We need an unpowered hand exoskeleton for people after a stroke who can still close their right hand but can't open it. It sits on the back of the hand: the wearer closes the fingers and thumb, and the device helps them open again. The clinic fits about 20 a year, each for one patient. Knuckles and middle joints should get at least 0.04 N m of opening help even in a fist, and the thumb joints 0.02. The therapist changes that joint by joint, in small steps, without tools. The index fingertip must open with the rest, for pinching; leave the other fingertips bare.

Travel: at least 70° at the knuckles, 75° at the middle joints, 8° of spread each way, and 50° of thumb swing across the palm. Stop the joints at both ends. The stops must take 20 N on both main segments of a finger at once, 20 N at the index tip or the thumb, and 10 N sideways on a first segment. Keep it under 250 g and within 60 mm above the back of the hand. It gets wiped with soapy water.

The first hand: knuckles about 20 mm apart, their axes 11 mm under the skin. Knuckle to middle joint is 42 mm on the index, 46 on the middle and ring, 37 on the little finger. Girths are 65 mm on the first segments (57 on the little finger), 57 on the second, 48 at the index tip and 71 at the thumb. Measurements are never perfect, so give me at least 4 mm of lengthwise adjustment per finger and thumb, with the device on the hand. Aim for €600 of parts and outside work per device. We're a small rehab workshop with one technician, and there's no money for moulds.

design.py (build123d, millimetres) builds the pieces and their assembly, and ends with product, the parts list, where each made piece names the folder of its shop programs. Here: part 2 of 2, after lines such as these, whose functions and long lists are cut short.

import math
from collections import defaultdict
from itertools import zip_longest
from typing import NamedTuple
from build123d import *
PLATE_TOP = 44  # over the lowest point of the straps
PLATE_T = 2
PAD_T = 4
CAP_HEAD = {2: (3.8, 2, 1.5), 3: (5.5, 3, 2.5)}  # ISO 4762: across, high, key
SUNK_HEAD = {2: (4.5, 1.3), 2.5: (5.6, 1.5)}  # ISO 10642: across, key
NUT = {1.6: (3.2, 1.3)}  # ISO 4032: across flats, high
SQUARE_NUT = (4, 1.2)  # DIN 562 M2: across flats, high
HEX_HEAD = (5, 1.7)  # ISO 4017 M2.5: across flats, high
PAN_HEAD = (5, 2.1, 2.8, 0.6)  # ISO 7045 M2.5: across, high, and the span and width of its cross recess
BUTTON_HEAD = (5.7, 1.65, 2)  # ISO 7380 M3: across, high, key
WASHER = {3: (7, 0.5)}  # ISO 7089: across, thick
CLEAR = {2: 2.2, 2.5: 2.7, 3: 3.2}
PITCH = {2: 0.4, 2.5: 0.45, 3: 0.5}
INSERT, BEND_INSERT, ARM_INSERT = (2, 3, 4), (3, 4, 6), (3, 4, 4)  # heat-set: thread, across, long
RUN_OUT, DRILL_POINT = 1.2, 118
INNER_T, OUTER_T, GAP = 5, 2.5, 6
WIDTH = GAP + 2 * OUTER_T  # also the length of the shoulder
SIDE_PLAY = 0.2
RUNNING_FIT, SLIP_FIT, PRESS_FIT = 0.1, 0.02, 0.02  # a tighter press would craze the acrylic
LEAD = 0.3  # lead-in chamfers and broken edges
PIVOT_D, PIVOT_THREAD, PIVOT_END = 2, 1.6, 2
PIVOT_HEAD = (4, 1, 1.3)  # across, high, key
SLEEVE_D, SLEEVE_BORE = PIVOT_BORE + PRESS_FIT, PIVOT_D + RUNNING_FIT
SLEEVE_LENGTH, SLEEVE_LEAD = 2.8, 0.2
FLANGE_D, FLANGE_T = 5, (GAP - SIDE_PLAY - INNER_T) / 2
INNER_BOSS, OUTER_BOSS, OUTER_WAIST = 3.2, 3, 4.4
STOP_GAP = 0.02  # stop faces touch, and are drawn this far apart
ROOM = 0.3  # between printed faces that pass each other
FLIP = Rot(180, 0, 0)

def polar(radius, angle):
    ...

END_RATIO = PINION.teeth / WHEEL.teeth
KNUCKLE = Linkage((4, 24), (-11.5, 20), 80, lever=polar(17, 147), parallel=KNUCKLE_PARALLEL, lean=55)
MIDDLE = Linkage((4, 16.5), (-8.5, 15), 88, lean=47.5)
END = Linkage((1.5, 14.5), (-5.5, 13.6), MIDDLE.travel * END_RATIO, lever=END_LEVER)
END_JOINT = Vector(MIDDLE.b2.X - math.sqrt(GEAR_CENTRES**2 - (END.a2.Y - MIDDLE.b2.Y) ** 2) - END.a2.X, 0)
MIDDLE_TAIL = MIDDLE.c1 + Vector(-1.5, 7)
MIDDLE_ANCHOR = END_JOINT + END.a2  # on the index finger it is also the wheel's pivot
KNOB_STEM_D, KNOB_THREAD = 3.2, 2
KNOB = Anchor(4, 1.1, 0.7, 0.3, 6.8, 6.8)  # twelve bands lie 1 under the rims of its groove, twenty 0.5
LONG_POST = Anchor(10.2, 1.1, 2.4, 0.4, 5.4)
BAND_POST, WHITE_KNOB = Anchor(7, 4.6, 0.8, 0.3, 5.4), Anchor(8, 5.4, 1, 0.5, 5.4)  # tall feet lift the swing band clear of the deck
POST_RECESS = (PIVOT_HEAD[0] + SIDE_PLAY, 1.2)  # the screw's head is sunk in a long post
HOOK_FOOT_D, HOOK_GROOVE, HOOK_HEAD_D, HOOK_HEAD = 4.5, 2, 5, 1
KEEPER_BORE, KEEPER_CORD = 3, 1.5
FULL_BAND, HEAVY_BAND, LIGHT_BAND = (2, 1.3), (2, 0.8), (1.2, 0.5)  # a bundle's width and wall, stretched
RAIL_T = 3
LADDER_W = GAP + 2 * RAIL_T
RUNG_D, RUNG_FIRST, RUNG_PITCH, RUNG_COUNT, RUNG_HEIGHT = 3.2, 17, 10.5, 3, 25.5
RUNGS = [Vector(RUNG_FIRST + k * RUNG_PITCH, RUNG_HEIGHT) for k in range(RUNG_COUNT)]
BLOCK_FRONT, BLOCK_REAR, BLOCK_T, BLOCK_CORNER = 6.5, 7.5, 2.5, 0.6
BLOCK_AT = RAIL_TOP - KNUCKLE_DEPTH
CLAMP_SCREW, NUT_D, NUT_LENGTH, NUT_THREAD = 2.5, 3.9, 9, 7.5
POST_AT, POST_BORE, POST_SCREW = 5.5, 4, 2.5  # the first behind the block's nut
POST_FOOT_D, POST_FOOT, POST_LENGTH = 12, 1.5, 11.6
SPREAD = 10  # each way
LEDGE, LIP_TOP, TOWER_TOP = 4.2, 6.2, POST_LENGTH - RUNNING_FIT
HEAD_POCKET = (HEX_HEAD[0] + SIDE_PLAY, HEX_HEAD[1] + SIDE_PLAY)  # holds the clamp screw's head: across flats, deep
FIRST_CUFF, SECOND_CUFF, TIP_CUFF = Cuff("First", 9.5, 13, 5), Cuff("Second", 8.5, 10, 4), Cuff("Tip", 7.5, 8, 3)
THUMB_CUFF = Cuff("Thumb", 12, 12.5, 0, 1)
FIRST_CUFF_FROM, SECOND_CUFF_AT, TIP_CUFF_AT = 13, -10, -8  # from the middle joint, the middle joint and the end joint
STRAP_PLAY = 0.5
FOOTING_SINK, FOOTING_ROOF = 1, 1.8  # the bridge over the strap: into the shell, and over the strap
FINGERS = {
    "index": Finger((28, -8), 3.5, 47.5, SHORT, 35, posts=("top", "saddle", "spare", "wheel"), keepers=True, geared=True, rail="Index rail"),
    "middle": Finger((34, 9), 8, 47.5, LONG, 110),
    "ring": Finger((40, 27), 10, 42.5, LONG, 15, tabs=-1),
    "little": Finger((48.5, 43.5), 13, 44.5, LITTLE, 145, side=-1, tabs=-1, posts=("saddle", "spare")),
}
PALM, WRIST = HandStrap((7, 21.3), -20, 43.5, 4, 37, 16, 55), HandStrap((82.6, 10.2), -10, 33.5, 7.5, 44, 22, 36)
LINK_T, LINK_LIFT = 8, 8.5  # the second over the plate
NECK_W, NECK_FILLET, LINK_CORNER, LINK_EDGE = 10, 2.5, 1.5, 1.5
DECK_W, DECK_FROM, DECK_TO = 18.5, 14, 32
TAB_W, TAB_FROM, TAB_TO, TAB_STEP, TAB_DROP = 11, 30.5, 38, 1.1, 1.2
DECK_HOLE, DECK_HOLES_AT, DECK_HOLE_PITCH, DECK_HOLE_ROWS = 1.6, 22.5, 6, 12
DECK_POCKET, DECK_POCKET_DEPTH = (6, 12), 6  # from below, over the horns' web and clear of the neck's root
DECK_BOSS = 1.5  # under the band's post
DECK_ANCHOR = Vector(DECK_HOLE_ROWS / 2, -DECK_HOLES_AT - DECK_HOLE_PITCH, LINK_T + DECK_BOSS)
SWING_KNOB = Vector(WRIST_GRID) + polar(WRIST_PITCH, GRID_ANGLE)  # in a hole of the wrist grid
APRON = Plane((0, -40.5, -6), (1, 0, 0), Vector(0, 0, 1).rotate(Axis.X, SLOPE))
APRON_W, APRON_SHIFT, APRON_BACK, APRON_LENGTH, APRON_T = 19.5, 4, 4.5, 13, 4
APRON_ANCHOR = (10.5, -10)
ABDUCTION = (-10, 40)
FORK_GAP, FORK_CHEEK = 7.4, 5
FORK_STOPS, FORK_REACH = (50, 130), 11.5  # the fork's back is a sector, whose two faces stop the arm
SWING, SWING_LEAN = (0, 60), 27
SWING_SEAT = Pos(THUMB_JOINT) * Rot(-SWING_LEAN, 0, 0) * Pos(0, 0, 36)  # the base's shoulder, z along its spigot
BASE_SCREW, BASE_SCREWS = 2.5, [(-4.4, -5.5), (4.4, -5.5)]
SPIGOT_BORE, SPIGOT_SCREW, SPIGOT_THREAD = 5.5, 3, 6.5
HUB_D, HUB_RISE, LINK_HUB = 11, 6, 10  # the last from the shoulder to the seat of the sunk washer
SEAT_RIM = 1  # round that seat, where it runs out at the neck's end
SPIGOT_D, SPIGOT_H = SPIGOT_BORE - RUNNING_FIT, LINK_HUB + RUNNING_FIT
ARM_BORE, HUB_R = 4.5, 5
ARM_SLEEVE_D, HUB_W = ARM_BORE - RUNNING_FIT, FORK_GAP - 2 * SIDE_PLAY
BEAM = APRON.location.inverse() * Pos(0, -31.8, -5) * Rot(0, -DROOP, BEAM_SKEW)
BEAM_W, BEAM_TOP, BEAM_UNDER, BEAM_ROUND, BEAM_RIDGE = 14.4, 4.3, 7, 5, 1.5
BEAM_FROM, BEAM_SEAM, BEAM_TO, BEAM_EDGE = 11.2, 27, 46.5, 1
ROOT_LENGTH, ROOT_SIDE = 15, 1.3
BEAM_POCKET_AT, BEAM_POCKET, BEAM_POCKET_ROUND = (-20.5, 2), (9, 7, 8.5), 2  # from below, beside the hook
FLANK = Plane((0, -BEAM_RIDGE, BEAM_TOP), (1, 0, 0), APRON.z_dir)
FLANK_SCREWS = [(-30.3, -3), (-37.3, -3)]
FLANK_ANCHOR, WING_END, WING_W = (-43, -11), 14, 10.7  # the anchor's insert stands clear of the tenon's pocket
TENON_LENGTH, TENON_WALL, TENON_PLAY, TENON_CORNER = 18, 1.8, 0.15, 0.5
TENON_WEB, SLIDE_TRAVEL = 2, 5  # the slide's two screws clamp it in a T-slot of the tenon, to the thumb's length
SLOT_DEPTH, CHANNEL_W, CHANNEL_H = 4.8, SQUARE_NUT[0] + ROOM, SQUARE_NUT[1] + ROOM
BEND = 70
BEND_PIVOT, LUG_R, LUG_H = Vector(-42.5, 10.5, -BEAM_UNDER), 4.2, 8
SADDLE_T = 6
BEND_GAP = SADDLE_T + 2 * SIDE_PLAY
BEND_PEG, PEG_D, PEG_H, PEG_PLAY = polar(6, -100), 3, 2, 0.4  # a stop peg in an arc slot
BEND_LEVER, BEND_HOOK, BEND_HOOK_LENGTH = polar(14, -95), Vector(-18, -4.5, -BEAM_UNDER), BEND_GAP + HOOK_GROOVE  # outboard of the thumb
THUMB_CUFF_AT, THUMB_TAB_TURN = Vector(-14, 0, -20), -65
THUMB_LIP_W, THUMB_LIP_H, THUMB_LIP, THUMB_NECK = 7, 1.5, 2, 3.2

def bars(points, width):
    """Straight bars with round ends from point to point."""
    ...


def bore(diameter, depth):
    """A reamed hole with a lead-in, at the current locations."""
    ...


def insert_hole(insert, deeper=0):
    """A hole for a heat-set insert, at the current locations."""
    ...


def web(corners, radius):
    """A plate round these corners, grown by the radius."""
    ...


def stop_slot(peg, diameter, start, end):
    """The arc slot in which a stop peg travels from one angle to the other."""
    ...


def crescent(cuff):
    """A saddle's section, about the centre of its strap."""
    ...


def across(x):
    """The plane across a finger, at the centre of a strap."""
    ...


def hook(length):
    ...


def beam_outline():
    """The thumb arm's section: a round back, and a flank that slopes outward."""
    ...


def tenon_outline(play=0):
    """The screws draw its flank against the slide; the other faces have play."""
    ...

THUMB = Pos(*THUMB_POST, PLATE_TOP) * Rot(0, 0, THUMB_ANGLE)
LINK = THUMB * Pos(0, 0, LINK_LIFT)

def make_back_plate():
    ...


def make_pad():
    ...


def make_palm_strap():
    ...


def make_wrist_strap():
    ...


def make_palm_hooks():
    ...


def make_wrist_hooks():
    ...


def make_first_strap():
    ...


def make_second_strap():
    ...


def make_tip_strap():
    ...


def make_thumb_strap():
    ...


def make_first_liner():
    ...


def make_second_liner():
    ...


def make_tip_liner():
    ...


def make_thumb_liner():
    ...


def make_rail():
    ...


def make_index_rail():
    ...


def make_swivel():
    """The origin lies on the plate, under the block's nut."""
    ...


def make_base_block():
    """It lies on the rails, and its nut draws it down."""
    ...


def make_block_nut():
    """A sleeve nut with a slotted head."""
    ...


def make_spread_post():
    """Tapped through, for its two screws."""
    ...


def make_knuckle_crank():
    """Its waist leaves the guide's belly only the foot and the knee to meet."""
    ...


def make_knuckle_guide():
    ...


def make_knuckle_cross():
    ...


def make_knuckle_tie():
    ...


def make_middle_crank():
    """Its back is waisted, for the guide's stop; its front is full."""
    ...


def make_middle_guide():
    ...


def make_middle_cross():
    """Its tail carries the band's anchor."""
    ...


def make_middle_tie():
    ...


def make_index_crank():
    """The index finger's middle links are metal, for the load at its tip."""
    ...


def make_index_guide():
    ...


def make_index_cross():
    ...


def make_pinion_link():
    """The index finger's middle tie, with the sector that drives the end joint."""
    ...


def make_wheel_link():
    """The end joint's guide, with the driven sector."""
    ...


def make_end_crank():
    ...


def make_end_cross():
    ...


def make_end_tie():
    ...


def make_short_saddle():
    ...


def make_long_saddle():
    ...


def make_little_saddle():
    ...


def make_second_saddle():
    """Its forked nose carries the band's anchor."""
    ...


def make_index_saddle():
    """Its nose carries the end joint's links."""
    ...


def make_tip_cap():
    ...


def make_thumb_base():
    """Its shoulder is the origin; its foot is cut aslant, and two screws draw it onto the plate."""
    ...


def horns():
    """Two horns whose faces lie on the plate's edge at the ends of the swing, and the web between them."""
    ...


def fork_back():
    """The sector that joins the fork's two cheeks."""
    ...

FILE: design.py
def deck():
    """The thumb link's neck and deck, with the hub and the horns under them."""
    with BuildPart() as part:
        with BuildSketch() as plan:
            with Locations((0, -(DECK_FROM + DECK_TO) / 2)):
                RectangleRounded(DECK_W, DECK_TO - DECK_FROM, LINK_CORNER)
            add(bars([Vector(), Vector(0, -DECK_FROM)], NECK_W))
            fillet([v for v in plan.vertices() if (Vector(abs(v.X), v.Y) - Vector(NECK_W / 2, -DECK_FROM)).length < 1e-3], NECK_FILLET)
        extrude(amount=LINK_T)
        fillet(part.faces().sort_by(Axis.Z)[-1].edges(), LINK_EDGE)
        with Locations((0, -TAB_FROM, LINK_T - TAB_STEP)):
            Box(TAB_W, TAB_W, LINK_T, align=(Align.CENTER, Align.MAX, Align.MIN), mode=Mode.SUBTRACT)
        with BuildSketch():
            with Locations((0, -TAB_FROM)):
                RectangleRounded(*DECK_POCKET, LINK_CORNER, align=(Align.CENTER, Align.MIN))
        extrude(amount=DECK_POCKET_DEPTH, mode=Mode.SUBTRACT)
        with Locations(DECK_ANCHOR):
            Cylinder(BAND_POST.head_d / 2, DECK_BOSS + LINK_EDGE, align=(Align.CENTER, Align.CENTER, Align.MAX))
        add(horns())
        with Locations(SWING_SEAT):
            Cylinder(HUB_D / 2, HUB_RISE, align=(Align.CENTER, Align.CENTER, Align.MIN))
    return part.part


def make_thumb_link():
    fork_depth = APRON_T + FORK_GAP + FORK_CHEEK
    with BuildPart() as part:
        with BuildSketch(Plane.YZ) as tab:
            top, foot = LINK_T - TAB_STEP, APRON.origin.Z
            Polygon((-TAB_TO, foot), (-TAB_FROM, foot), (-TAB_FROM, top), (-DECK_TO, top), (-TAB_TO, top - TAB_DROP), align=None)
            fillet(tab.vertices().group_by(Axis.X)[0].sort_by(Axis.Y)[-1], LINK_CORNER)
        extrude(amount=TAB_W / 2, both=True)
        with BuildSketch(APRON):
            with Locations((APRON_SHIFT, (APRON_BACK - APRON_LENGTH) / 2)):
                RectangleRounded(APRON_W, APRON_BACK + APRON_LENGTH, LINK_CORNER)
        extrude(amount=-APRON_T)
        with BuildSketch(APRON.offset(-APRON_T / 2)):
            add(fork_back())
            Circle(HUB_R + ROOM)
        extrude(amount=APRON_T / 2 - fork_depth)
        with BuildSketch(APRON.offset(-APRON_T)):
            Circle(2 * FORK_REACH)
            add(fork_back(), mode=Mode.SUBTRACT)
            Circle(HUB_R + ROOM)
        extrude(amount=-FORK_GAP, mode=Mode.SUBTRACT)
        add(deck())
        with Locations(SWING_SEAT * FLIP):
            bore(SPIGOT_BORE, LINK_HUB)
        with Locations(SWING_SEAT * Pos(0, 0, LINK_HUB)):
            Cylinder((WASHER[SPIGOT_SCREW][0] + ROOM) / 2, LINK_T, align=(Align.CENTER, Align.CENTER, Align.MIN), mode=Mode.SUBTRACT)
        split(bisect_by=Plane(SWING_SEAT).offset(LINK_HUB + SEAT_RIM), keep=Keep.BOTTOM)
        with Locations((0, -DECK_HOLES_AT, LINK_T)), GridLocations(DECK_HOLE_ROWS, DECK_HOLE_PITCH, 2, 3):
            Hole(DECK_HOLE / 2, LINK_T - RUN_OUT)
        with Locations(DECK_ANCHOR):
            insert_hole(INSERT, RUN_OUT)
        with Locations(APRON.location * Pos(APRON_ANCHOR)):
            insert_hole(INSERT)
        with Locations(APRON.location):
            Cylinder(CAP_HEAD[3][0] / 2 + ROOM, LINK_T, align=(Align.CENTER, Align.CENTER, Align.MIN), mode=Mode.SUBTRACT)
            Hole(CLEAR[3] / 2, fork_depth)
        with Locations(APRON.offset(-fork_depth).location * FLIP):
            insert_hole(ARM_INSERT)
    return part.part


def make_thumb_arm():
    """Its tail and its root meet the fork's back at the ends of the abduction."""
    turn = math.degrees(STOP_GAP / FORK_REACH)
    tail, root = polar(FORK_REACH, FORK_STOPS[0] - ABDUCTION[1] - turn), polar(FORK_REACH, FORK_STOPS[1] - ABDUCTION[0] + turn)
    screws = [Vector(FLANK_SCREWS[0]), Vector(FLANK_SCREWS[1]) - Vector(SLIDE_TRAVEL, 0)]
    with BuildPart() as part:
        with BuildSketch(Plane.XY.offset(-APRON_T - SIDE_PLAY)) as hub:
            Polygon((0, 0), root, (-ROOT_LENGTH, root.Y), (-ROOT_LENGTH, -ROOT_SIDE), (0, -HUB_R), (HUB_R, -HUB_R), (tail.X, -BEAM_EDGE), tail, align=None)
            fillet(hub.vertices().filter_by_position(Axis.X, HUB_R, FORK_REACH), BEAM_EDGE)
            Circle(HUB_R)
        extrude(amount=-HUB_W)
        extrude(BEAM * (Plane.YZ.offset(-BEAM_SEAM) * beam_outline()), BEAM_SEAM - BEAM_FROM)
        extrude(BEAM * (Plane.YZ.offset(-BEAM_SEAM - TENON_LENGTH) * tenon_outline()), TENON_LENGTH)
        chamfer(part.faces().sort_by(Axis.X)[0].edges(), LEAD)
        with BuildSketch(BEAM * FLANK.location * Pos(0, 0, -TENON_WALL)):
            add(bars(screws, CLEAR[2]))
        extrude(amount=-SLOT_DEPTH, mode=Mode.SUBTRACT)
        with BuildSketch(BEAM * FLANK.location * Pos(0, 0, -TENON_WALL - TENON_WEB)):  # the nuts slide in from the end
            with Locations(screws[0] + Vector(CHANNEL_W / 2, 0)):
                Rectangle(TENON_LENGTH, CHANNEL_W, align=(Align.MAX, Align.CENTER))
        extrude(amount=-CHANNEL_H, mode=Mode.SUBTRACT)
        with BuildSketch(BEAM * Pos(*BEAM_POCKET_AT, -BEAM_UNDER)):
            RectangleRounded(*BEAM_POCKET[:2], BEAM_POCKET_ROUND)
        extrude(amount=BEAM_POCKET[2], mode=Mode.SUBTRACT)
        with Locations(BEAM * Pos(BEND_HOOK)):
            add(hook(BEND_HOOK_LENGTH))
        with Locations((0, 0, -APRON_T - SIDE_PLAY)):
            bore(ARM_BORE, HUB_W)
    return part.part


def make_thumb_slide():
    pivot = Vector(BEND_PIVOT.X, BEND_PIVOT.Y)
    with BuildPart() as part:
        extrude(Plane.YZ.offset(-BEAM_TO) * beam_outline(), BEAM_TO - BEAM_SEAM)
        fillet(part.faces().sort_by(Axis.X)[0].edges(), BEAM_EDGE - LEAD)
        with BuildSketch(FLANK):
            with Locations((-(BEAM_SEAM + BEAM_TO) / 2, -WING_END)):
                RectangleRounded(BEAM_TO - BEAM_SEAM, WING_W, BEAM_EDGE, align=(Align.CENTER, Align.MIN))
        extrude(amount=-APRON_T)
        with BuildSketch(Plane.XY.offset(-BEAM_UNDER)):  # the lug for the saddle's pivot
            add(bars([pivot, Vector(pivot.X + LUG_R, 0)], 2 * LUG_R))
        extrude(amount=LUG_H)
        extrude(Plane.YZ.offset(-BEAM_SEAM) * tenon_outline(TENON_PLAY), -TENON_LENGTH - ROOM, mode=Mode.SUBTRACT)
        with BuildSketch(Plane.XY.offset(-BEAM_UNDER)):
            with Locations(pivot + BEND_PEG):
                Circle(PEG_D / 2)
        extrude(amount=-PEG_H)
        with Locations([FLANK.location * Pos(point) for point in FLANK_SCREWS]):
            Hole(CLEAR[2] / 2, TENON_WALL)
        with Locations(FLANK.location * Pos(FLANK_ANCHOR)):
            insert_hole(INSERT)
        with Locations(Pos(BEND_PIVOT) * FLIP):
            insert_hole(BEND_INSERT, RUN_OUT)
    return part.part


def thumb_cuff_plane():
    """Across the thumb, which runs under the saddle's pivot to the hinge's axis."""
    return Plane(Pos(THUMB_CUFF_AT) * Plane.YZ.location)


def make_thumb_saddle():
    cuff, plane = THUMB_CUFF, thumb_cuff_plane()
    rim = cuff.width / 2 + STRAP_PLAY
    with BuildPart() as part:
        with BuildSketch():
            add(web([Vector(), BEND_LEVER, BEND_PEG.rotate(Axis.Z, BEND)], INNER_BOSS))
            add(bars([Vector(), Vector(THUMB_CUFF_AT.X + rim + LUG_R, 0)], 2 * LUG_R))
        extrude(amount=-SADDLE_T)
        extrude(plane.offset(-rim - THUMB_LIP) * crescent(cuff), THUMB_LIP + 2 * rim + THUMB_NECK)
        neck, lip = (rim, THUMB_NECK, -THUMB_CUFF_AT.Z - THUMB_LIP), (-rim - THUMB_LIP, THUMB_LIP, cuff.radius + THUMB_LIP_H)
        for start, length, top in (neck, lip):  # the strap lies between these two
            with BuildSketch(plane.offset(start)) as block:
                with Locations((0, top)):
                    Rectangle(THUMB_LIP_W, top - cuff.radius + FOOTING_SINK, align=(Align.CENTER, Align.MAX))
                fillet(block.vertices().group_by(Axis.Y)[-1], BEAM_EDGE)
            extrude(amount=length)
        with Locations(BEND_LEVER):
            add(hook(BEND_HOOK_LENGTH - SIDE_PLAY))
        extrude(stop_slot(BEND_PEG, PEG_D, 0, BEND), PEG_H + ROOM, dir=(0, 0, -1), mode=Mode.SUBTRACT)
        bore(ARM_BORE, SADDLE_T)
    return part.part


# ---------------------------------------------------------------- turned pieces


def tube(outside, inside, length):
    with BuildPart() as part:
        with BuildSketch():
            Circle(outside / 2)
            Circle(inside / 2, mode=Mode.SUBTRACT)
        extrude(amount=length)
    return part.part


def stepped(foot_d, foot, top_d, length, lead=LEAD):
    """A wide foot and a narrow top with a lead-in."""
    with BuildPart() as part:
        with BuildSketch(Plane.XZ) as sketch:
            Rectangle(foot_d / 2, foot, align=Align.MIN)
            Rectangle(top_d / 2, length, align=Align.MIN)
            chamfer(sketch.vertices().group_by(Axis.Y)[-1].sort_by(Axis.X)[-1], lead)
        revolve(axis=Axis.Z)
    return part.part


def make_sleeve():
    with BuildPart() as part:
        add(stepped(FLANGE_D, FLANGE_T, SLEEVE_D, SLEEVE_LENGTH, SLEEVE_LEAD))
        Hole(SLEEVE_BORE / 2)
    return part.part


def make_rung():
    return tube(RUNG_D, SLEEVE_BORE, GAP)


def make_arm_sleeve():
    return tube(ARM_SLEEVE_D, CLEAR[3], FORK_GAP)


def make_bend_sleeve():
    return tube(ARM_SLEEVE_D, CLEAR[3], BEND_GAP)


def make_fork_bush():
    """Carries a middle joint's pin in one cheek of the index finger's first saddle."""
    return tube(SLEEVE_D, PIVOT_D, OUTER_T)


def spool_outline(anchor):
    with BuildSketch(Plane.XZ) as sketch:
        Rectangle(KNOB_STEM_D / 2, anchor.length, align=Align.MIN)
        Rectangle(anchor.foot_d / 2, anchor.foot, align=Align.MIN)
        with Locations((0, anchor.length - anchor.head)):
            Rectangle(anchor.head_d / 2, anchor.head, align=Align.MIN)
        fillet(sketch.vertices().group_by(Axis.Y)[-1].sort_by(Axis.X)[-1], anchor.crown)
    return sketch.sketch


def spool(anchor, hole=SLEEVE_BORE, recess=None):
    """An anchor that sits on a screw."""
    with BuildPart() as part:
        revolve(spool_outline(anchor), Axis.Z)
        Hole(hole / 2)
        if recess:
            with Locations((0, 0, anchor.length)):
                Hole(recess[0] / 2, recess[1])
    return part.part


def make_knob():
    return spool(KNOB)


def make_long_post():
    return spool(LONG_POST, recess=POST_RECESS)


def make_band_post():
    return spool(BAND_POST)


def make_white_knob():
    """The swing band's anchor on the plate, which is also the nut of its screw."""
    return spool(WHITE_KNOB, KNOB_THREAD)


# ---------------------------------------------------------------- bought parts


def shoulder_screw(length):
    head_d, head, key = PIVOT_HEAD
    with BuildPart() as part:
        Cylinder(head_d / 2, head, align=(Align.CENTER, Align.CENTER, Align.MIN))
        fillet(part.edges().sort_by(Axis.Z)[-1], 0.6 * head)
        Cylinder((PIVOT_D - SLIP_FIT) / 2, length, align=(Align.CENTER, Align.CENTER, Align.MAX))
        Cylinder(PIVOT_THREAD / 2, length + PIVOT_END, align=(Align.CENTER, Align.CENTER, Align.MAX))
        chamfer(part.edges().filter_by(GeomType.CIRCLE).sort_by(Axis.Z)[0], 0.12 * PIVOT_THREAD)
        with BuildSketch(Plane.XY.offset(head)):
            RegularPolygon(key / 2, 6, major_radius=False)
        extrude(amount=-0.8 * head, mode=Mode.SUBTRACT)
    return part.part


def cap_screw(thread, length):
    head_d, head, key = CAP_HEAD[thread]
    with BuildPart() as part:
        Cylinder(head_d / 2, head, align=(Align.CENTER, Align.CENTER, Align.MIN))
        Cylinder(thread / 2, length, align=(Align.CENTER, Align.CENTER, Align.MAX))
        chamfer(part.edges().filter_by(GeomType.CIRCLE).sort_by(Axis.Z)[0], 0.12 * thread)
        with BuildSketch(Plane.XY.offset(head)):
            RegularPolygon(key / 2, 6, major_radius=False)
        extrude(amount=-0.55 * head, mode=Mode.SUBTRACT)
    return part.part


def sunk_screw(thread, length):
    head_d, key = SUNK_HEAD[thread]
    with BuildPart() as part:
        Cone(thread / 2, head_d / 2, (head_d - thread) / 2, align=(Align.CENTER, Align.CENTER, Align.MAX))
        Cylinder(thread / 2, length, align=(Align.CENTER, Align.CENTER, Align.MAX))
        with BuildSketch():
            RegularPolygon(key / 2, 6, major_radius=False)
        extrude(amount=-0.4 * thread, mode=Mode.SUBTRACT)
    return part.part


def button_screw(length):
    head_d, head, key = BUTTON_HEAD
    with BuildPart() as part:
        Cylinder(head_d / 2, head, align=(Align.CENTER, Align.CENTER, Align.MIN))
        fillet(part.edges().sort_by(Axis.Z)[-1], 0.8 * head)
        Cylinder(1.5, length, align=(Align.CENTER, Align.CENTER, Align.MAX))
        with BuildSketch(Plane.XY.offset(head)):
            RegularPolygon(key / 2, 6, major_radius=False)
        extrude(amount=-0.6 * head, mode=Mode.SUBTRACT)
    return part.part


def pan_screw(thread, length):
    head_d, head, span, width = PAN_HEAD
    with BuildPart() as part:
        Cylinder(head_d / 2, head, align=(Align.CENTER, Align.CENTER, Align.MIN))
        fillet(part.edges().sort_by(Axis.Z)[-1], 0.5 * head)
        Cylinder(thread / 2, length, align=(Align.CENTER, Align.CENTER, Align.MAX))
        with BuildSketch(Plane.XY.offset(head)):
            with PolarLocations(0, 2, 0, 180):
                Rectangle(span, width)
        extrude(amount=-0.6 * head, mode=Mode.SUBTRACT)
    return part.part


def hex_screw(thread, length):
    flats, head = HEX_HEAD
    with BuildPart() as part:
        with BuildSketch():
            RegularPolygon(flats / 2, 6, major_radius=False)
        extrude(amount=head)
        Cylinder(thread / 2, length, align=(Align.CENTER, Align.CENTER, Align.MAX))
    return part.part


def heat_set_insert(thread, outside, length):
    with BuildPart() as part:
        Cylinder(outside / 2, length, align=(Align.CENTER, Align.CENTER, Align.MAX))
        Hole(thread / 2)
    return part.part


def nut(thread):
    flats, height = NUT[thread]
    with BuildPart() as part:
        with BuildSketch():
            RegularPolygon(flats / 2, 6, major_radius=False)
        extrude(amount=height)
        Hole(thread / 2)
    return part.part


def square_nut(thread):
    flats, height = SQUARE_NUT
    with BuildPart() as part:
        Box(flats, flats, height, align=(Align.CENTER, Align.CENTER, Align.MIN))
        Hole(thread / 2)
    return part.part


def washer(thread):
    return tube(WASHER[thread][0], CLEAR[thread], WASHER[thread][1])


def keeper():
    with BuildPart() as part:
        Torus((KEEPER_BORE + KEEPER_CORD) / 2, KEEPER_CORD / 2)
    return part.part


def band(span, section):
    """A rubber band, stretched from a stem at the origin to one on the x axis."""
    width, wall = section
    with BuildPart() as part:
        with BuildSketch():
            add(bars([Vector(), Vector(span, 0)], KNOB_STEM_D + 2 * wall))
            add(bars([Vector(), Vector(span, 0)], KNOB_STEM_D), mode=Mode.SUBTRACT)
        extrude(amount=width / 2, both=True)
    return part.part


# ---------------------------------------------------------------- where the copies go


def spot(place):
    return list(place.position)


def way(place, direction):
    return list((place * Pos(direction)).position - place.position)


class Layout:
    """Each copy's place and body, with the joints, bands and steps of assembly that go with them."""

    def __init__(self):
        self.places, self.bodies, self.spans = defaultdict(list), defaultdict(list), {}
        self.joints, self.loops, self.stops, self.couples, self.springs, self.joins, self.order = [], [], [], [], [], [], []

    def fit(self, piece, place, body):
        self.places[piece].append(place)
        self.bodies[body].append(name := f"{piece}-{len(self.places[piece])}")
        return name

    def hinge(self, name, on, moves, place, **words):
        self.joints.append({"name": name, "type": "hinge", "on": on, "moves": moves, "at": spot(place), "axis": way(place, (0, 0, 1)), **words})

    def stop(self, joint, angles, *between):
        self.stops += [{"joint": joint, "at": angle, "between": list(between)} for angle in angles]

    def band(self, piece, first, start, second, end):
        """Hooks a band on two anchors; start and end are their seats."""
        line = end.position - start.position
        normal = Vector(way(start, (0, 0, 1)))
        self.spans[piece] = line.length
        name = self.fit(piece, Plane(start.position, line, line.cross(normal.cross(line))).location, first)
        self.springs.append({"copy": name, "from": [first, spot(start)], "to": [second, spot(end)]})
        return name

    def cuff(self, cuff, place, body, saddle, turn):
        liner, strap = self.fit(f"{cuff.size} liner", place, body), self.fit(f"{cuff.size} strap", place * turn, body)
        self.joins += [[liner, saddle, "glue"], [strap, saddle, "tie"]]  # hook-and-loop tape, closed on itself
        return [put([liner], place, (0, -1, 0)), {"put": [strap], "in_place": "threaded"}]


def hook_seat(length):
    return Pos(0, 0, HOOK_GROOVE / 2 - length)


def put(copies, place, direction, travel=25):
    return {"put": list(copies), "from": way(place, direction), "travel": travel}


NEAR = UP = (0, 0, 1)
FAR = DOWN = (0, 0, -1)
FRONT = (-1, 0, 0)


SHOULDERS = {  # the length that each kind of shoulder screw spans
    "Pivot screw": WIDTH,
    "Rung screw": LADDER_W,
    "Anchor screw": WIDTH + KNOB.length,
    "Long post screw": WIDTH + LONG_POST.length - POST_RECESS[1],
}

class Chain:
    """One finger's chain, built aside from the ladder to the fingertip. Screws go in first, and locate what follows."""

    def __init__(self, layout, name, finger):
        self.layout, self.name, self.finger, self.frame = layout, name, finger, finger.knuckle
        self.heads, self.nuts = (NEAR, FAR)[:: finger.side]
        self.steps, self.bands, self.seats = [], [], {}

    def put(self, copies, direction):
        self.steps.append(put(copies, self.frame, direction))

    def cuff(self, cuff, frame, at, body, saddle):
        self.steps += self.layout.cuff(cuff, frame * across(at).location, body, saddle, Pos() if self.finger.tabs > 0 else Rot(0, 180, 0))

    def outer(self, piece, place, body, thick=OUTER_T):
        """The far and the near plate of a pair."""
        return [self.layout.fit(piece, place * Pos(0, 0, z), body) for z in (-GAP / 2 - thick, GAP / 2)]

    def spacer(self, piece, place, body):
        return self.layout.fit(piece, place * Pos(0, 0, -GAP / 2), body)

    def bushed(self, copy, body, frame, *pivots, black=(), fork=()):
        """Presses the sleeves into both faces of a link or saddle, and bushes into its fork, aside."""
        steps = [{"put": [copy]}]
        for turn, direction in ((Pos(), FAR), (FLIP, NEAR)):
            seat = turn * Pos(0, 0, -INNER_T / 2 - FLANGE_T)
            sleeves = [self.layout.fit("Black sleeve" if point in black else "Sleeve", frame * Pos(point) * seat, body) for point in pivots]
            self.layout.joins += [[sleeve, copy, "press"] for sleeve in sleeves]
            steps.append(put(sleeves, frame, direction))
        for point in fork:
            far, near = self.outer("Fork bush", frame * Pos(point), body)
            self.layout.joins += [[bush, copy, "press"] for bush in (far, near)]
            steps += [put([far], frame, FAR), put([near], frame, NEAR)]
        self.steps.append({"group": body, "steps": steps})
        return [f"@{body}"]

    def inner(self, piece, body, frame, *pivots, black=()):
        """An inner link, and its group with the sleeves."""
        link = self.layout.fit(piece, frame * Pos(pivots[0]) * Pos(0, 0, -INNER_T / 2), body)
        return link, self.bushed(link, body, frame, *pivots, black=black)

    def screws(self, frame, body, pivots, roles=(), ladder=False):
        """Shoulder screws, with an anchor under the head of each that has a role; gives their steps and their nuts."""
        fit, width, side = self.layout.fit, LADDER_W if ladder else WIDTH, 1 if ladder else self.finger.side
        spools, screws, rings, nuts = [], [], [], []
        for point, role in zip_longest(pivots, roles):
            place, long = frame * Pos(point) * (Pos() if side > 0 else FLIP), role in self.finger.posts
            foot, screw = place * Pos(0, 0, width / 2), "Rung screw" if ladder else "Long post screw" if long else "Anchor screw" if role else "Pivot screw"
            screws.append(fit(screw, place * Pos(0, 0, SHOULDERS[screw] - width / 2), body))
            nuts.append(fit("Pivot nut", place * Pos(0, 0, -width / 2) * FLIP, body))
            if role:
                spools.append(fit("Long post" if long else "Knob", foot, body))
                self.seats[role] = body, foot * KNOB.seat
            if long and self.finger.keepers:  # stretched over the post's head
                rings.append(fit("Keeper ring", foot * Pos(0, 0, LONG_POST.length - LONG_POST.head - KEEPER_CORD / 2), body))
        steps = [put(copies, frame, (0, 0, side)) for copies in (spools, screws) if copies]
        return steps + [{"put": rings, "in_place": "opened"}] * bool(rings), nuts

    def pinned(self, plate, body, frame, pivots, roles=(), ladder=False):
        """A plate with its screws through it, as a group; gives that and the nuts."""
        steps, nuts = self.screws(frame, body, pivots, roles, ladder)
        self.steps.append({"group": body, "steps": [{"put": [plate]}, *steps]})
        return [f"@{body}"], nuts

    def bolt(self, frame, body, pivots, roles=()):
        """Screws through a fork."""
        steps, nuts = self.screws(frame, body, pivots, roles)
        self.steps += steps
        self.put(nuts, self.nuts)

    def hinges(self, joint, linkage, frame, base, saddle, geared=False, **words):
        """The seven pivots of a linkage; gives the bodies of its four links.

        The joint's name goes to the pivot of what is driven: the saddle by the finger, or the guide by its
        gear. Either turns as far as the wearer's joint, whose axis has no pin
        """
        crank, guide, cross, tie = (f"{joint} {link}" for link in ("crank", "guide", "cross", "tie"))
        for on, moves, point in ((base, guide, linkage.a2), (base, crank, linkage.a), (crank, cross, linkage.c), (cross, saddle, linkage.b), (saddle, tie, linkage.b2)):
            if moves == (guide if geared else saddle):
                self.layout.hinge(joint, on, moves, frame * Pos(point), range=[0, linkage.travel], **words)
            else:
                self.layout.hinge(f"{moves} pivot", on, moves, frame * Pos(point))
        for between, point in (([guide, cross], linkage.c1), ([crank, tie], linkage.c2)):
            self.layout.loops.append({"between": between, "at": spot(frame * Pos(point)), "axis": way(frame, NEAR)})
        return crank, guide, cross, tie

    def close(self, frame, pairs, inside):
        """Pins two outer pairs (piece, body, pivots, roles) through the links that are there, and through those inside."""
        plates, nuts = [], []
        for piece, body, pivots, roles in pairs:
            plates.append(self.outer(piece, frame * Pos(pivots[0]), body)[:: self.finger.side])
            group, more = self.pinned(plates[-1][1], body, frame, pivots, roles)
            self.put(group, self.heads)
            nuts += more
        for copies in (*inside, *[pair[:1] for pair in plates], nuts):
            self.put(copies, self.nuts)
        return plates

    def ladder(self, body, links):
        frame = self.frame
        rails = self.outer(self.finger.rail, frame, body, RAIL_T)
        steps, nuts = self.screws(frame, body, [*RUNGS, KNUCKLE.a, KNUCKLE.a2], ladder=True)
        self.steps += [{"put": rails[1:]}, *steps]
        for copies in ([self.spacer("Rung", frame * Pos(point), body) for point in RUNGS], *links, rails[:1], nuts):
            self.put(copies, FAR)

    def knuckle(self):
        layout, frame, saddle = self.layout, self.frame, self.finger.saddle
        joint, base, first = f"{self.name} MCP", f"{self.name} ladder", f"{self.name} first saddle"
        crank, guide, cross, tie = self.hinges(joint, KNUCKLE, frame, base, first, holds_by="hand")
        links, groups = zip(
            self.inner("Knuckle crank", crank, frame, KNUCKLE.a, KNUCKLE.c, KNUCKLE.c2),
            self.inner("Knuckle guide", guide, frame, KNUCKLE.a2, KNUCKLE.c1, black=[KNUCKLE.a2, KNUCKLE.c1]),
        )
        self.ladder(base, groups)
        self.first = layout.fit(saddle.name, frame, first)
        pairs = ("Knuckle cross", cross, (KNUCKLE.b, KNUCKLE.c, KNUCKLE.c1), (None, None, "top")), ("Knuckle tie", tie, (KNUCKLE.b2, KNUCKLE.c2), ("saddle",))
        fork = [pivot - Vector(saddle.phalanx, 0) for pivot in (MIDDLE.a, MIDDLE.a2)] * self.finger.geared
        self.close(frame, pairs, [self.bushed(self.first, first, frame, KNUCKLE.b, KNUCKLE.b2, fork=fork)])
        self.bands.append(layout.band("Knuckle band", *self.seats["top"], *self.seats["saddle"]))
        self.cuff(saddle.cuff, frame, saddle.cuff_at, first, self.first)
        layout.stop(joint, (0, KNUCKLE.travel), *links)
        return first

    def middle(self, base):
        layout, frame, geared = self.layout, self.frame * Pos(-self.finger.saddle.phalanx, 0), self.finger.geared
        joint, second, links = f"{self.name} PIP", f"{self.name} second saddle", []
        kind = "Index" if geared else "Middle"
        crank, guide, cross, tie = self.hinges(joint, MIDDLE, frame, base, second, after={f"{self.name} MCP": 0}, holds_by="hand")
        for piece, body, pivots, direction in ((f"{kind} guide", guide, (MIDDLE.a2, MIDDLE.c1), MIDDLE.b.normalized()), (f"{kind} crank", crank, (MIDDLE.a, MIDDLE.c, MIDDLE.c2), FRONT)):
            link, group = self.inner(piece, body, frame, *pivots, black=[MIDDLE.a2])
            links.append(link)
            self.put(group, direction)
        self.bolt(frame, base, (MIDDLE.a2, MIDDLE.a), [role for role in self.finger.posts if role == "spare"])
        saddle = layout.fit("Index saddle" if geared else "Second saddle", frame, second)
        group = self.bushed(saddle, second, frame, MIDDLE.b, MIDDLE.b2, *[END_JOINT + END.a, MIDDLE_ANCHOR] * geared)
        pairs = (
            (f"{kind} cross", cross, (MIDDLE.b, MIDDLE.c, MIDDLE.c1, MIDDLE_TAIL), (None, None, None, "tail")),
            ("Pinion link" if geared else "Middle tie", tie, (MIDDLE.b2, MIDDLE.c2), ()),
        )
        _, ties = self.close(frame, pairs, [group, [self.spacer("Black rung", frame * Pos(MIDDLE_TAIL), cross)]])
        if geared:
            self.end(frame * Pos(END_JOINT), second, f"{tie} pivot", ties)
        else:
            self.put([self.spacer("Rung", frame * Pos(MIDDLE_ANCHOR), second)], FRONT)
            self.bolt(frame, second, [MIDDLE_ANCHOR], ["nose"])
        self.bands.append(layout.band(f"{kind} band", *self.seats["tail"], *self.seats["wheel" if geared else "nose"]))
        self.cuff(SECOND_CUFF, frame, SECOND_CUFF_AT, second, saddle)
        layout.stop(joint, (0, MIDDLE.travel), *links)

    def end(self, frame, base, drive, pinions):
        """The geared end joint: here the crank and the guide are the outer pairs."""
        layout, joint, tip = self.layout, f"{self.name} DIP", f"{self.name} tip"
        crank, guide, cross, tie = self.hinges(joint, END, frame, base, tip, geared=True)
        links, groups = zip(self.inner("End cross", cross, frame, END.b, END.c, END.c1), self.inner("End tie", tie, frame, END.b2, END.c2, black=[END.c2]))
        cranks, wheels = self.close(frame, (("End crank", crank, (END.a, END.c, END.c2), ()), ("Wheel link", guide, (END.a2, END.c1), ("wheel",))), groups)
        self.put([cap := layout.fit("Tip cap", frame, tip)], (-1, -1, 0))
        self.bolt(frame, tip, (END.b, END.b2))
        self.cuff(TIP_CUFF, frame, TIP_CUFF_AT, tip, cap)
        layout.couples.append({"follows": joint, "drive": drive, "ratio": -END_RATIO, "between": [wheels[1], pinions[1]]})
        layout.stop(joint, [0], cranks[1], wheels[1])
        layout.stop(joint, [END.travel], *links)


def fit_finger(layout, name):
    fit, finger, names = layout.fit, FINGERS[name], list(FINGERS)
    base, post, ladder = finger.base, finger.post, f"{name} ladder"
    neighbours = {f"{other} spread": math.copysign(SPREAD, names.index(other) - names.index(name)) for other in names if other != name}
    layout.hinge(f"{name} spread", "plate", ladder, post * Pos(0, 0, (POST_FOOT + TOWER_TOP) / 2) * FLIP, range=[-SPREAD, SPREAD], after=neighbours, holds_by="hand")
    chain = Chain(layout, name, finger)
    chain.middle(chain.knuckle())
    swivel, clamp = fit("Swivel", base, ladder), fit("Clamp screw", base * Pos(0, 0, POST_FOOT + HEAD_POCKET[1]) * Rot(0, 0, 90) * FLIP, ladder)
    layout.stop(f"{name} spread", (-SPREAD, SPREAD), swivel, "Back plate-1")
    layout.order += [
        put([fit("Spread post", post, "plate")], base, UP),
        put([fit("Post screw", post * Pos(0, 0, -PLATE_T) * FLIP, "plate")], base, DOWN),
        {"group": f"{name} swivel", "steps": [{"put": [swivel]}, put([clamp], base, DOWN)]},
        put([f"@{name} swivel"], base, UP),
        put([fit("Swivel screw", post * Pos(0, 0, POST_LENGTH), "plate")], base, UP),
        {"group": name, "steps": chain.steps},
        put([f"@{name}"], base, UP, 70),
        put([fit("Base block", base * Pos(0, 0, BLOCK_AT), ladder)], base, UP),
        put([fit("Block nut", base * Pos(0, 0, BLOCK_AT + BLOCK_T - NUT_LENGTH) * Rot(0, 0, finger.slot), ladder)], base, UP),
    ]
    return chain.bands


def fit_thumb(layout):
    fit = layout.fit
    arm, deck_post, seat = LINK * APRON.location, LINK * Pos(DECK_ANCHOR), LINK * SWING_SEAT
    flank, bend, fork = arm * BEAM * FLANK.location, arm * BEAM * Pos(BEND_PIVOT), arm * Pos(0, 0, -APRON_T - FORK_GAP)
    saddle, apron, wing = bend * Pos(0, 0, -SIDE_PLAY), arm * Pos(APRON_ANCHOR), flank * Pos(FLANK_ANCHOR)
    plate_knob, spigot = Pos(SWING_KNOB) * Pos(0, 0, PLATE_TOP), seat * Pos(0, 0, SPIGOT_H)

    layout.hinge("thumb swing", "plate", "thumb link", seat * Pos(0, 0, LINK_HUB / 2) * FLIP, range=list(SWING), after={"thumb abduction": ABDUCTION[1]}, holds_by="hand")
    layout.hinge("thumb abduction", "thumb link", "thumb arm", fork * Pos(0, 0, FORK_GAP / 2), range=list(ABDUCTION), holds_by="hand")
    layout.hinge("thumb bend", "thumb arm", "thumb saddle", saddle * FLIP, range=[0, BEND], holds_by="hand")
    layout.stop("thumb swing", SWING, "Thumb link-1", "Back plate-1")
    layout.stop("thumb abduction", ABDUCTION, "Thumb arm-1", "Thumb link-1")
    layout.stop("thumb bend", (0, BEND), "Thumb saddle-1", "Thumb slide-1")

    def insert(place, body, host, piece="Insert"):
        layout.joins.append([name := fit(piece, place, body), host, "press"])  # knurled, and melted in with a hot iron
        return put([name], place, UP)

    def band_post(place, body, host):
        return [insert(place, body, host), put([fit("Band post", place, body)], place, UP), put([fit("Sleeve screw", place * Pos(0, 0, BAND_POST.length), body)], place, UP)]

    slide_steps = [
        {"put": [fit("Thumb slide", arm * BEAM, "thumb arm")]},
        *band_post(wing, "thumb arm", "Thumb slide-1"),
        insert(bend * FLIP, "thumb arm", "Thumb slide-1", "Bend insert"),
    ]
    arm_steps = [
        {"put": [fit("Thumb arm", arm, "thumb arm")]},
        put([fit("Arm sleeve", fork, "thumb link")], arm, UP),
        *[put([fit("Slide nut", flank * Pos(x, y, -TENON_WALL - TENON_WEB) * FLIP, "thumb arm")], flank, FRONT) for x, y in FLANK_SCREWS],
        {"group": "thumb slide", "steps": slide_steps},
        put(["@thumb slide"], arm * BEAM, FRONT),
        put([fit("Short screw", flank * Pos(point), "thumb arm") for point in FLANK_SCREWS], flank, UP),
        {"group": "thumb saddle", "steps": [{"put": [fit("Thumb saddle", saddle, "thumb saddle")]}, put([fit("Bend sleeve", bend * FLIP, "thumb arm")], bend, UP)]},
        put(["@thumb saddle"], saddle, DOWN),
        put([fit("Washer", bend * FLIP * Pos(0, 0, BEND_GAP), "thumb arm")], bend, DOWN),
        put([fit("Bend screw", bend * FLIP * Pos(0, 0, BEND_GAP + WASHER[3][1]), "thumb arm")], bend, DOWN),
        *layout.cuff(THUMB_CUFF, saddle * thumb_cuff_plane().location, "thumb saddle", "Thumb saddle-1", Rot(0, 0, THUMB_TAB_TURN)),
    ]
    steps = [
        {"put": [fit("Thumb link", LINK, "thumb link")]},
        insert(fork * Pos(0, 0, -FORK_CHEEK) * FLIP, "thumb link", "Thumb link-1", "Arm insert"),
        *band_post(deck_post, "thumb link", "Thumb link-1"),
        *band_post(apron, "thumb link", "Thumb link-1"),
        {"group": "thumb arm", "steps": arm_steps},
        put(["@thumb arm"], arm, (-1, -1, 0), 40),
        put([fit("Arm screw", arm, "thumb link")], arm, UP),
        put([fit("Thumb base", seat, "plate")], seat, DOWN),
        put([fit("Washer", spigot, "plate")], seat, UP),
        put([fit("Spigot screw", spigot * Pos(0, 0, WASHER[SPIGOT_SCREW][1]), "plate")], seat, UP),
    ]
    layout.order += [
        put([fit("White knob", plate_knob, "plate")], THUMB, UP),
        put([fit("Plate knob screw", plate_knob * Pos(0, 0, -PLATE_T) * FLIP, "plate")], THUMB, DOWN),
        {"group": "thumb", "steps": steps},
        put(["@thumb"], THUMB, UP, 70),
        put([fit("Base screw", THUMB * Pos(x, y, -PLATE_T) * FLIP, "plate") for x, y in BASE_SCREWS], THUMB, DOWN),
    ]
    return [
        layout.band("Swing band", "plate", plate_knob * WHITE_KNOB.seat, "thumb link", deck_post * BAND_POST.seat),
        layout.band("Abduction band", "thumb link", apron * BAND_POST.seat, "thumb arm", wing * BAND_POST.seat),
        layout.band("Bend band", "thumb arm", arm * BEAM * Pos(BEND_HOOK) * hook_seat(BEND_HOOK_LENGTH), "thumb saddle", saddle * Pos(BEND_LEVER) * hook_seat(BEND_HOOK_LENGTH - SIDE_PLAY)),
    ]


def fit_hand_strap(layout, size, strap, plate):
    place = strap.place * Pos(0, 0, PLATE_TOP) * Plane.YZ.location
    tape, tabs = layout.fit(f"{size} strap", place, "plate"), [layout.fit(f"{size} hooks", place * Rot(0, turn, 0), "plate") for turn in (0, 180)]
    layout.joins += [[tape, plate, "tie"], *[[tab, tape, "sew"] for tab in tabs]]  # closed on itself by its hook tabs
    return [{"put": copies, "in_place": "threaded"} for copies in ([tape], tabs)]


def lay_out():
    layout, under = Layout(), Pos(0, 0, PLATE_TOP - PLATE_T)
    layout.order.append({"put": [plate := layout.fit("Back plate", under, "plate")]})
    bands = [band for name in FINGERS for band in fit_finger(layout, name)] + fit_thumb(layout)
    pad = layout.fit("Pad", under * Pos(0, 0, -PAD_T), "plate")
    layout.joins.append([pad, plate, "glue"])
    layout.order += [put([pad], under, DOWN), *fit_hand_strap(layout, "Palm", PALM, plate), *fit_hand_strap(layout, "Wrist", WRIST, plate)]
    layout.order.append({"put": bands, "in_place": "wound"})  # stretched over the anchors' heads
    return layout


def grasp(*bends):
    """Knuckle and middle joint of each finger, from the index on."""
    return {f"{name} {joint}": angle for name, bend in zip(FINGERS, bends) for joint, angle in zip(("MCP", "PIP"), bend)}


def thumb(swing, abduction, bend):
    return {"thumb swing": swing, "thumb abduction": abduction, "thumb bend": bend}


def spread(*angles):
    return {f"{name} spread": angle for name, angle in zip(FINGERS, angles)}


def made(piece, material, finish, folder=None):
    return piece, {"folder": folder or piece.lower().replace(" ", "_"), "material": material, "finish": finish}


def shoulder(piece):
    length = SHOULDERS[piece]
    thread = {"male": True, "d": PIVOT_THREAD, "pitch": 0.35, "from": [0, 0, -length], "to": [0, 0, -length - PIVOT_END]}
    return piece, {"bought": f"low-head shoulder screw M1.6, shoulder {PIVOT_D} x {length:g}, with nylon locking patch", "material": "alloy steel 42CrMo4", "finish": "blackened steel", "threads": [thread]}


def rubber_bands(count, size, grams, how=""):
    return {"bought": f"{count} latex-free orthodontic bands, {size} mm, 0.028 N/mm each{how}", "material": "rubber IR", "finish": "#d9cba8 rubber", "grams": grams}


if __name__ == "__main__":
    layout = lay_out()

    def copies(piece, shape):
        return [place * shape for place in layout.places[piece]]

    assembly = Compound(children=[
        *copies("Back plate", make_back_plate()),  # Back plate
        *copies("Pad", make_pad()),  # Pad
        *copies("Palm strap", make_palm_strap()),  # Palm strap
        *copies("Wrist strap", make_wrist_strap()),  # Wrist strap
        *copies("Palm hooks", make_palm_hooks()),  # Palm hooks
        *copies("Wrist hooks", make_wrist_hooks()),  # Wrist hooks
        *copies("Rail", make_rail()),  # Rail
        *copies("Index rail", make_index_rail()),  # Index rail
        *copies("Swivel", make_swivel()),  # Swivel
        *copies("Base block", make_base_block()),  # Base block
        *copies("Block nut", make_block_nut()),  # Block nut
        *copies("Spread post", make_spread_post()),  # Spread post
        *copies("Knuckle crank", make_knuckle_crank()),  # Knuckle crank
        *copies("Knuckle guide", make_knuckle_guide()),  # Knuckle guide
        *copies("Knuckle cross", make_knuckle_cross()),  # Knuckle cross
        *copies("Knuckle tie", make_knuckle_tie()),  # Knuckle tie
        *copies("Short saddle", make_short_saddle()),  # Short saddle
        *copies("Long saddle", make_long_saddle()),  # Long saddle
        *copies("Little saddle", make_little_saddle()),  # Little saddle
        *copies("Middle crank", make_middle_crank()),  # Middle crank
        *copies("Middle guide", make_middle_guide()),  # Middle guide
        *copies("Middle cross", make_middle_cross()),  # Middle cross
        *copies("Middle tie", make_middle_tie()),  # Middle tie
        *copies("Index crank", make_index_crank()),  # Index crank
        *copies("Index guide", make_index_guide()),  # Index guide
        *copies("Index cross", make_index_cross()),  # Index cross
        *copies("Second saddle", make_second_saddle()),  # Second saddle
        *copies("Index saddle", make_index_saddle()),  # Index saddle
        *copies("Pinion link", make_pinion_link()),  # Pinion link
        *copies("Wheel link", make_wheel_link()),  # Wheel link
        *copies("End crank", make_end_crank()),  # End crank
        *copies("End cross", make_end_cross()),  # End cross
        *copies("End tie", make_end_tie()),  # End tie
        *copies("Tip cap", make_tip_cap()),  # Tip cap
        *copies("Thumb base", make_thumb_base()),  # Thumb base
        *copies("Thumb link", make_thumb_link()),  # Thumb link
        *copies("Thumb arm", make_thumb_arm()),  # Thumb arm
        *copies("Thumb slide", make_thumb_slide()),  # Thumb slide
        *copies("Thumb saddle", make_thumb_saddle()),  # Thumb saddle
        *copies("First strap", make_first_strap()),  # First strap
        *copies("Second strap", make_second_strap()),  # Second strap
        *copies("Tip strap", make_tip_strap()),  # Tip strap
        *copies("Thumb strap", make_thumb_strap()),  # Thumb strap
        *copies("First liner", make_first_liner()),  # First liner
        *copies("Second liner", make_second_liner()),  # Second liner
        *copies("Tip liner", make_tip_liner()),  # Tip liner
        *copies("Thumb liner", make_thumb_liner()),  # Thumb liner
        *copies("Sleeve", make_sleeve()),  # Sleeve
        *copies("Black sleeve", make_sleeve()),  # Black sleeve
        *copies("Rung", make_rung()),  # Rung
        *copies("Black rung", make_rung()),  # Black rung
        *copies("Arm sleeve", make_arm_sleeve()),  # Arm sleeve
        *copies("Bend sleeve", make_bend_sleeve()),  # Bend sleeve
        *copies("Fork bush", make_fork_bush()),  # Fork bush
        *copies("Knob", make_knob()),  # Knob
        *copies("White knob", make_white_knob()),  # White knob
        *copies("Long post", make_long_post()),  # Long post
        *copies("Band post", make_band_post()),  # Band post
        *copies("Pivot screw", shoulder_screw(SHOULDERS["Pivot screw"])),  # Pivot screw
        *copies("Rung screw", shoulder_screw(SHOULDERS["Rung screw"])),  # Rung screw
        *copies("Anchor screw", shoulder_screw(SHOULDERS["Anchor screw"])),  # Anchor screw
        *copies("Long post screw", shoulder_screw(SHOULDERS["Long post screw"])),  # Long post screw
        *copies("Clamp screw", hex_screw(CLAMP_SCREW, 10)),  # Clamp screw
        *copies("Swivel screw", pan_screw(POST_SCREW, 5)),  # Swivel screw
        *copies("Sleeve screw", cap_screw(2, 10)),  # Sleeve screw
        *copies("Short screw", cap_screw(2, 6)),  # Short screw
        *copies("Arm screw", cap_screw(3, 16)),  # Arm screw
        *copies("Bend screw", button_screw(12)),  # Bend screw
        *copies("Post screw", sunk_screw(POST_SCREW, 8)),  # Post screw
        *copies("Plate knob screw", sunk_screw(2, 8)),  # Plate knob screw
        *copies("Base screw", sunk_screw(BASE_SCREW, 6)),  # Base screw
        *copies("Spigot screw", button_screw(6)),  # Spigot screw
        *copies("Insert", heat_set_insert(*INSERT)),  # Insert
        *copies("Bend insert", heat_set_insert(*BEND_INSERT)),  # Bend insert
        *copies("Arm insert", heat_set_insert(*ARM_INSERT)),  # Arm insert
        *copies("Pivot nut", nut(PIVOT_THREAD)),  # Pivot nut
        *copies("Slide nut", square_nut(2)),  # Slide nut
        *copies("Washer", washer(3)),  # Washer
        *copies("Keeper ring", keeper()),  # Keeper ring
        *copies("Knuckle band", band(layout.spans["Knuckle band"], HEAVY_BAND)),  # Knuckle band
        *copies("Middle band", band(layout.spans["Middle band"], HEAVY_BAND)),  # Middle band
        *copies("Index band", band(layout.spans["Index band"], FULL_BAND)),  # Index band
        *copies("Swing band", band(layout.spans["Swing band"], LIGHT_BAND)),  # Swing band
        *copies("Abduction band", band(layout.spans["Abduction band"], LIGHT_BAND)),  # Abduction band
        *copies("Bend band", band(layout.spans["Bend band"], LIGHT_BAND)),  # Bend band
    ])

    IVORY, WHITE, GREY, BLACK, STEEL = "#efeedd plastic", "white plastic", "#5c6064 anodised aluminium", "black plastic", "blackened steel"
    product = {
        "name": "Passive hand exoskeleton",
        "yearly": 20,
        "pieces": {
            **dict([
                made("Back plate", "aluminium 6061-T6", GREY),
                made("Pad", "foam", "#b9b9b4 foam"),
                *[made(piece, "acrylic", "clear") for piece in ("Rail", "Index rail", "Knuckle crank", "Knuckle guide", "Knuckle cross", "Knuckle tie", "End crank", "End cross", "End tie")],
                *[made(piece, "PA12", IVORY) for piece in ("Short saddle", "Long saddle", "Little saddle", "Middle crank", "Middle guide", "Middle cross", "Middle tie", "Second saddle", "Index saddle")],
                *[made(piece, "PA12", IVORY) for piece in ("Thumb link", "Thumb arm", "Thumb slide", "Thumb saddle")],
                made("Base block", "PA12", WHITE),
                made("Swivel", "aluminium 6061-T6", GREY),
                *[made(piece, "resin", "clear") for piece in ("Tip cap", "Wheel link")],
                *[made(piece, "aluminium 6061-T6", GREY) for piece in ("Index crank", "Index guide", "Index cross", "Pinion link")],
                *[made(piece, "fabric", "#202126 fabric") for piece in ("Palm strap", "Wrist strap", "Palm hooks", "Wrist hooks", "Tip strap")],
                *[made(piece, "fabric", "#e6e6e2 fabric") for piece in ("First strap", "Second strap")],
                made("Thumb strap", "fabric", "#92969e fabric"),
                *[made(piece, "foam", "#e6e6e2 foam") for piece in ("First liner", "Second liner", "Tip liner", "Thumb liner")],
                *[made(piece, "acetal (POM)", WHITE) for piece in ("Sleeve", "Rung", "Long post", "White knob")],
                *[made(piece, "acetal (POM)", BLACK) for piece in ("Knob", "Band post")],
                made("Black sleeve", "acetal (POM)", BLACK, "sleeve"),
                made("Black rung", "acetal (POM)", BLACK, "rung"),
                *[made(piece, "brass C360", "brass") for piece in ("Arm sleeve", "Bend sleeve", "Fork bush")],
                made("Block nut", "aluminium 6061-T6", "white paint"),
                made("Spread post", "alloy steel 42CrMo4", STEEL),  # hardened to 40 HRC
                made("Thumb base", "aluminium 6061-T6", "#5c6064 anodised aluminium"),
                *map(shoulder, SHOULDERS),
            ]),
            "Clamp screw": {"bought": "ISO4017 M2.5x10 with nylon locking patch", "finish": STEEL},
            "Swivel screw": {"bought": "ISO7045 M2.5x5 with nylon locking patch", "finish": STEEL},
            "Sleeve screw": {"bought": "ISO4762 M2x10 with nylon locking patch", "finish": STEEL},
            "Short screw": {"bought": "ISO4762 M2x6 with nylon locking patch", "finish": STEEL},
            "Arm screw": {"bought": "ISO4762 M3x16 with nylon locking patch", "finish": STEEL},
            "Bend screw": {"bought": "ISO7380 M3x12 with nylon locking patch", "finish": STEEL},
            "Post screw": {"bought": "ISO10642 M2.5x8 with nylon locking patch"},
            "Plate knob screw": {"bought": "ISO10642 M2x8 with nylon locking patch"},
            "Base screw": {"bought": "ISO10642 M2.5x6 with nylon locking patch"},
            "Spigot screw": {"bought": "ISO7380 M3x6 with nylon locking patch", "finish": "stainless steel"},
            "Insert": {"bought": "INSERT M2x4"},
            "Bend insert": {"bought": "INSERT M3x6"},
            "Arm insert": {"bought": "INSERT M3x4"},
            "Pivot nut": {"bought": "ISO4032 M1.6", "finish": STEEL},
            "Slide nut": {"bought": "square nut DIN 562 M2", "material": "stainless steel 304", "finish": "stainless steel", "threads": [{"male": False, "d": 2, "pitch": PITCH[2], "from": [0, 0, 0], "to": [0, 0, SQUARE_NUT[1]]}]},
            "Washer": {"bought": "ISO7089 M3", "finish": "stainless steel"},
            "Keeper ring": {"bought": "ORING 3x1.5", "finish": "black rubber"},
            "Knuckle band": rubber_bands(12, 9.5, 0.08),
            "Middle band": rubber_bands(12, 7.9, 0.07),
            "Index band": rubber_bands(20, 7.9, 0.12),
            "Swing band": rubber_bands(18, 7.9, 0.11, ", looped end to end into six strands of three"),
            "Abduction band": rubber_bands(6, 16, 0.07),
            "Bend band": rubber_bands(6, 7.9, 0.04),
        },
        "bodies": layout.bodies,
        "joins": layout.joins,
        "joints": layout.joints,
        "stops": layout.stops,
        "loops": layout.loops,
        "couples": layout.couples,
        "springs": layout.springs,
        "order": layout.order,
        "show": [
            {"move": {**spread(-8, -3, 2, 8), **thumb(0, 22, 0)}, "seconds": 0.8},
            {"move": {**spread(0, 0, 0, 0), **thumb(0, 38, 0)}, "seconds": 0.6},
            {"move": {**grasp((50, 66), (53, 69), (56, 72), (58, 75)), **thumb(42, 38, 25)}, "seconds": 1.5},
            {"move": {**grasp(*[(0, 0)] * 4), **thumb(0, 38, 0)}, "seconds": 1.2},
            {"move": {**spread(-8), **grasp((36, 66)), **thumb(34, 32, 45)}, "seconds": 1.1},
            {"move": {**spread(0), **grasp((0, 0)), **thumb(0, 0, 0)}, "seconds": 1},
        ],
        "stands": False,
        "mounted": ["Back plate-1"],  # strapped to the back of the wearer's hand
        "spec": {
            "size": [200, 150, None],
            "grams": 235,
            "loads": [  # against the end stops: 20 N at both straps of a finger at once, or at the index tip or the thumb's strap; 10 N sideways
                {"joint": "middle MCP", "newton_metres": 1.65},
                {"joint": "index PIP", "newton_metres": 0.68},
                {"joint": "index DIP", "newton_metres": 0.16},
                {"joint": "middle spread", "newton_metres": 0.82},
                {"joint": "thumb swing", "newton_metres": 1.3},
                {"joint": "thumb abduction", "newton_metres": 1.15},
                {"joint": "thumb bend", "newton_metres": 0.3},
            ],
        },
    }
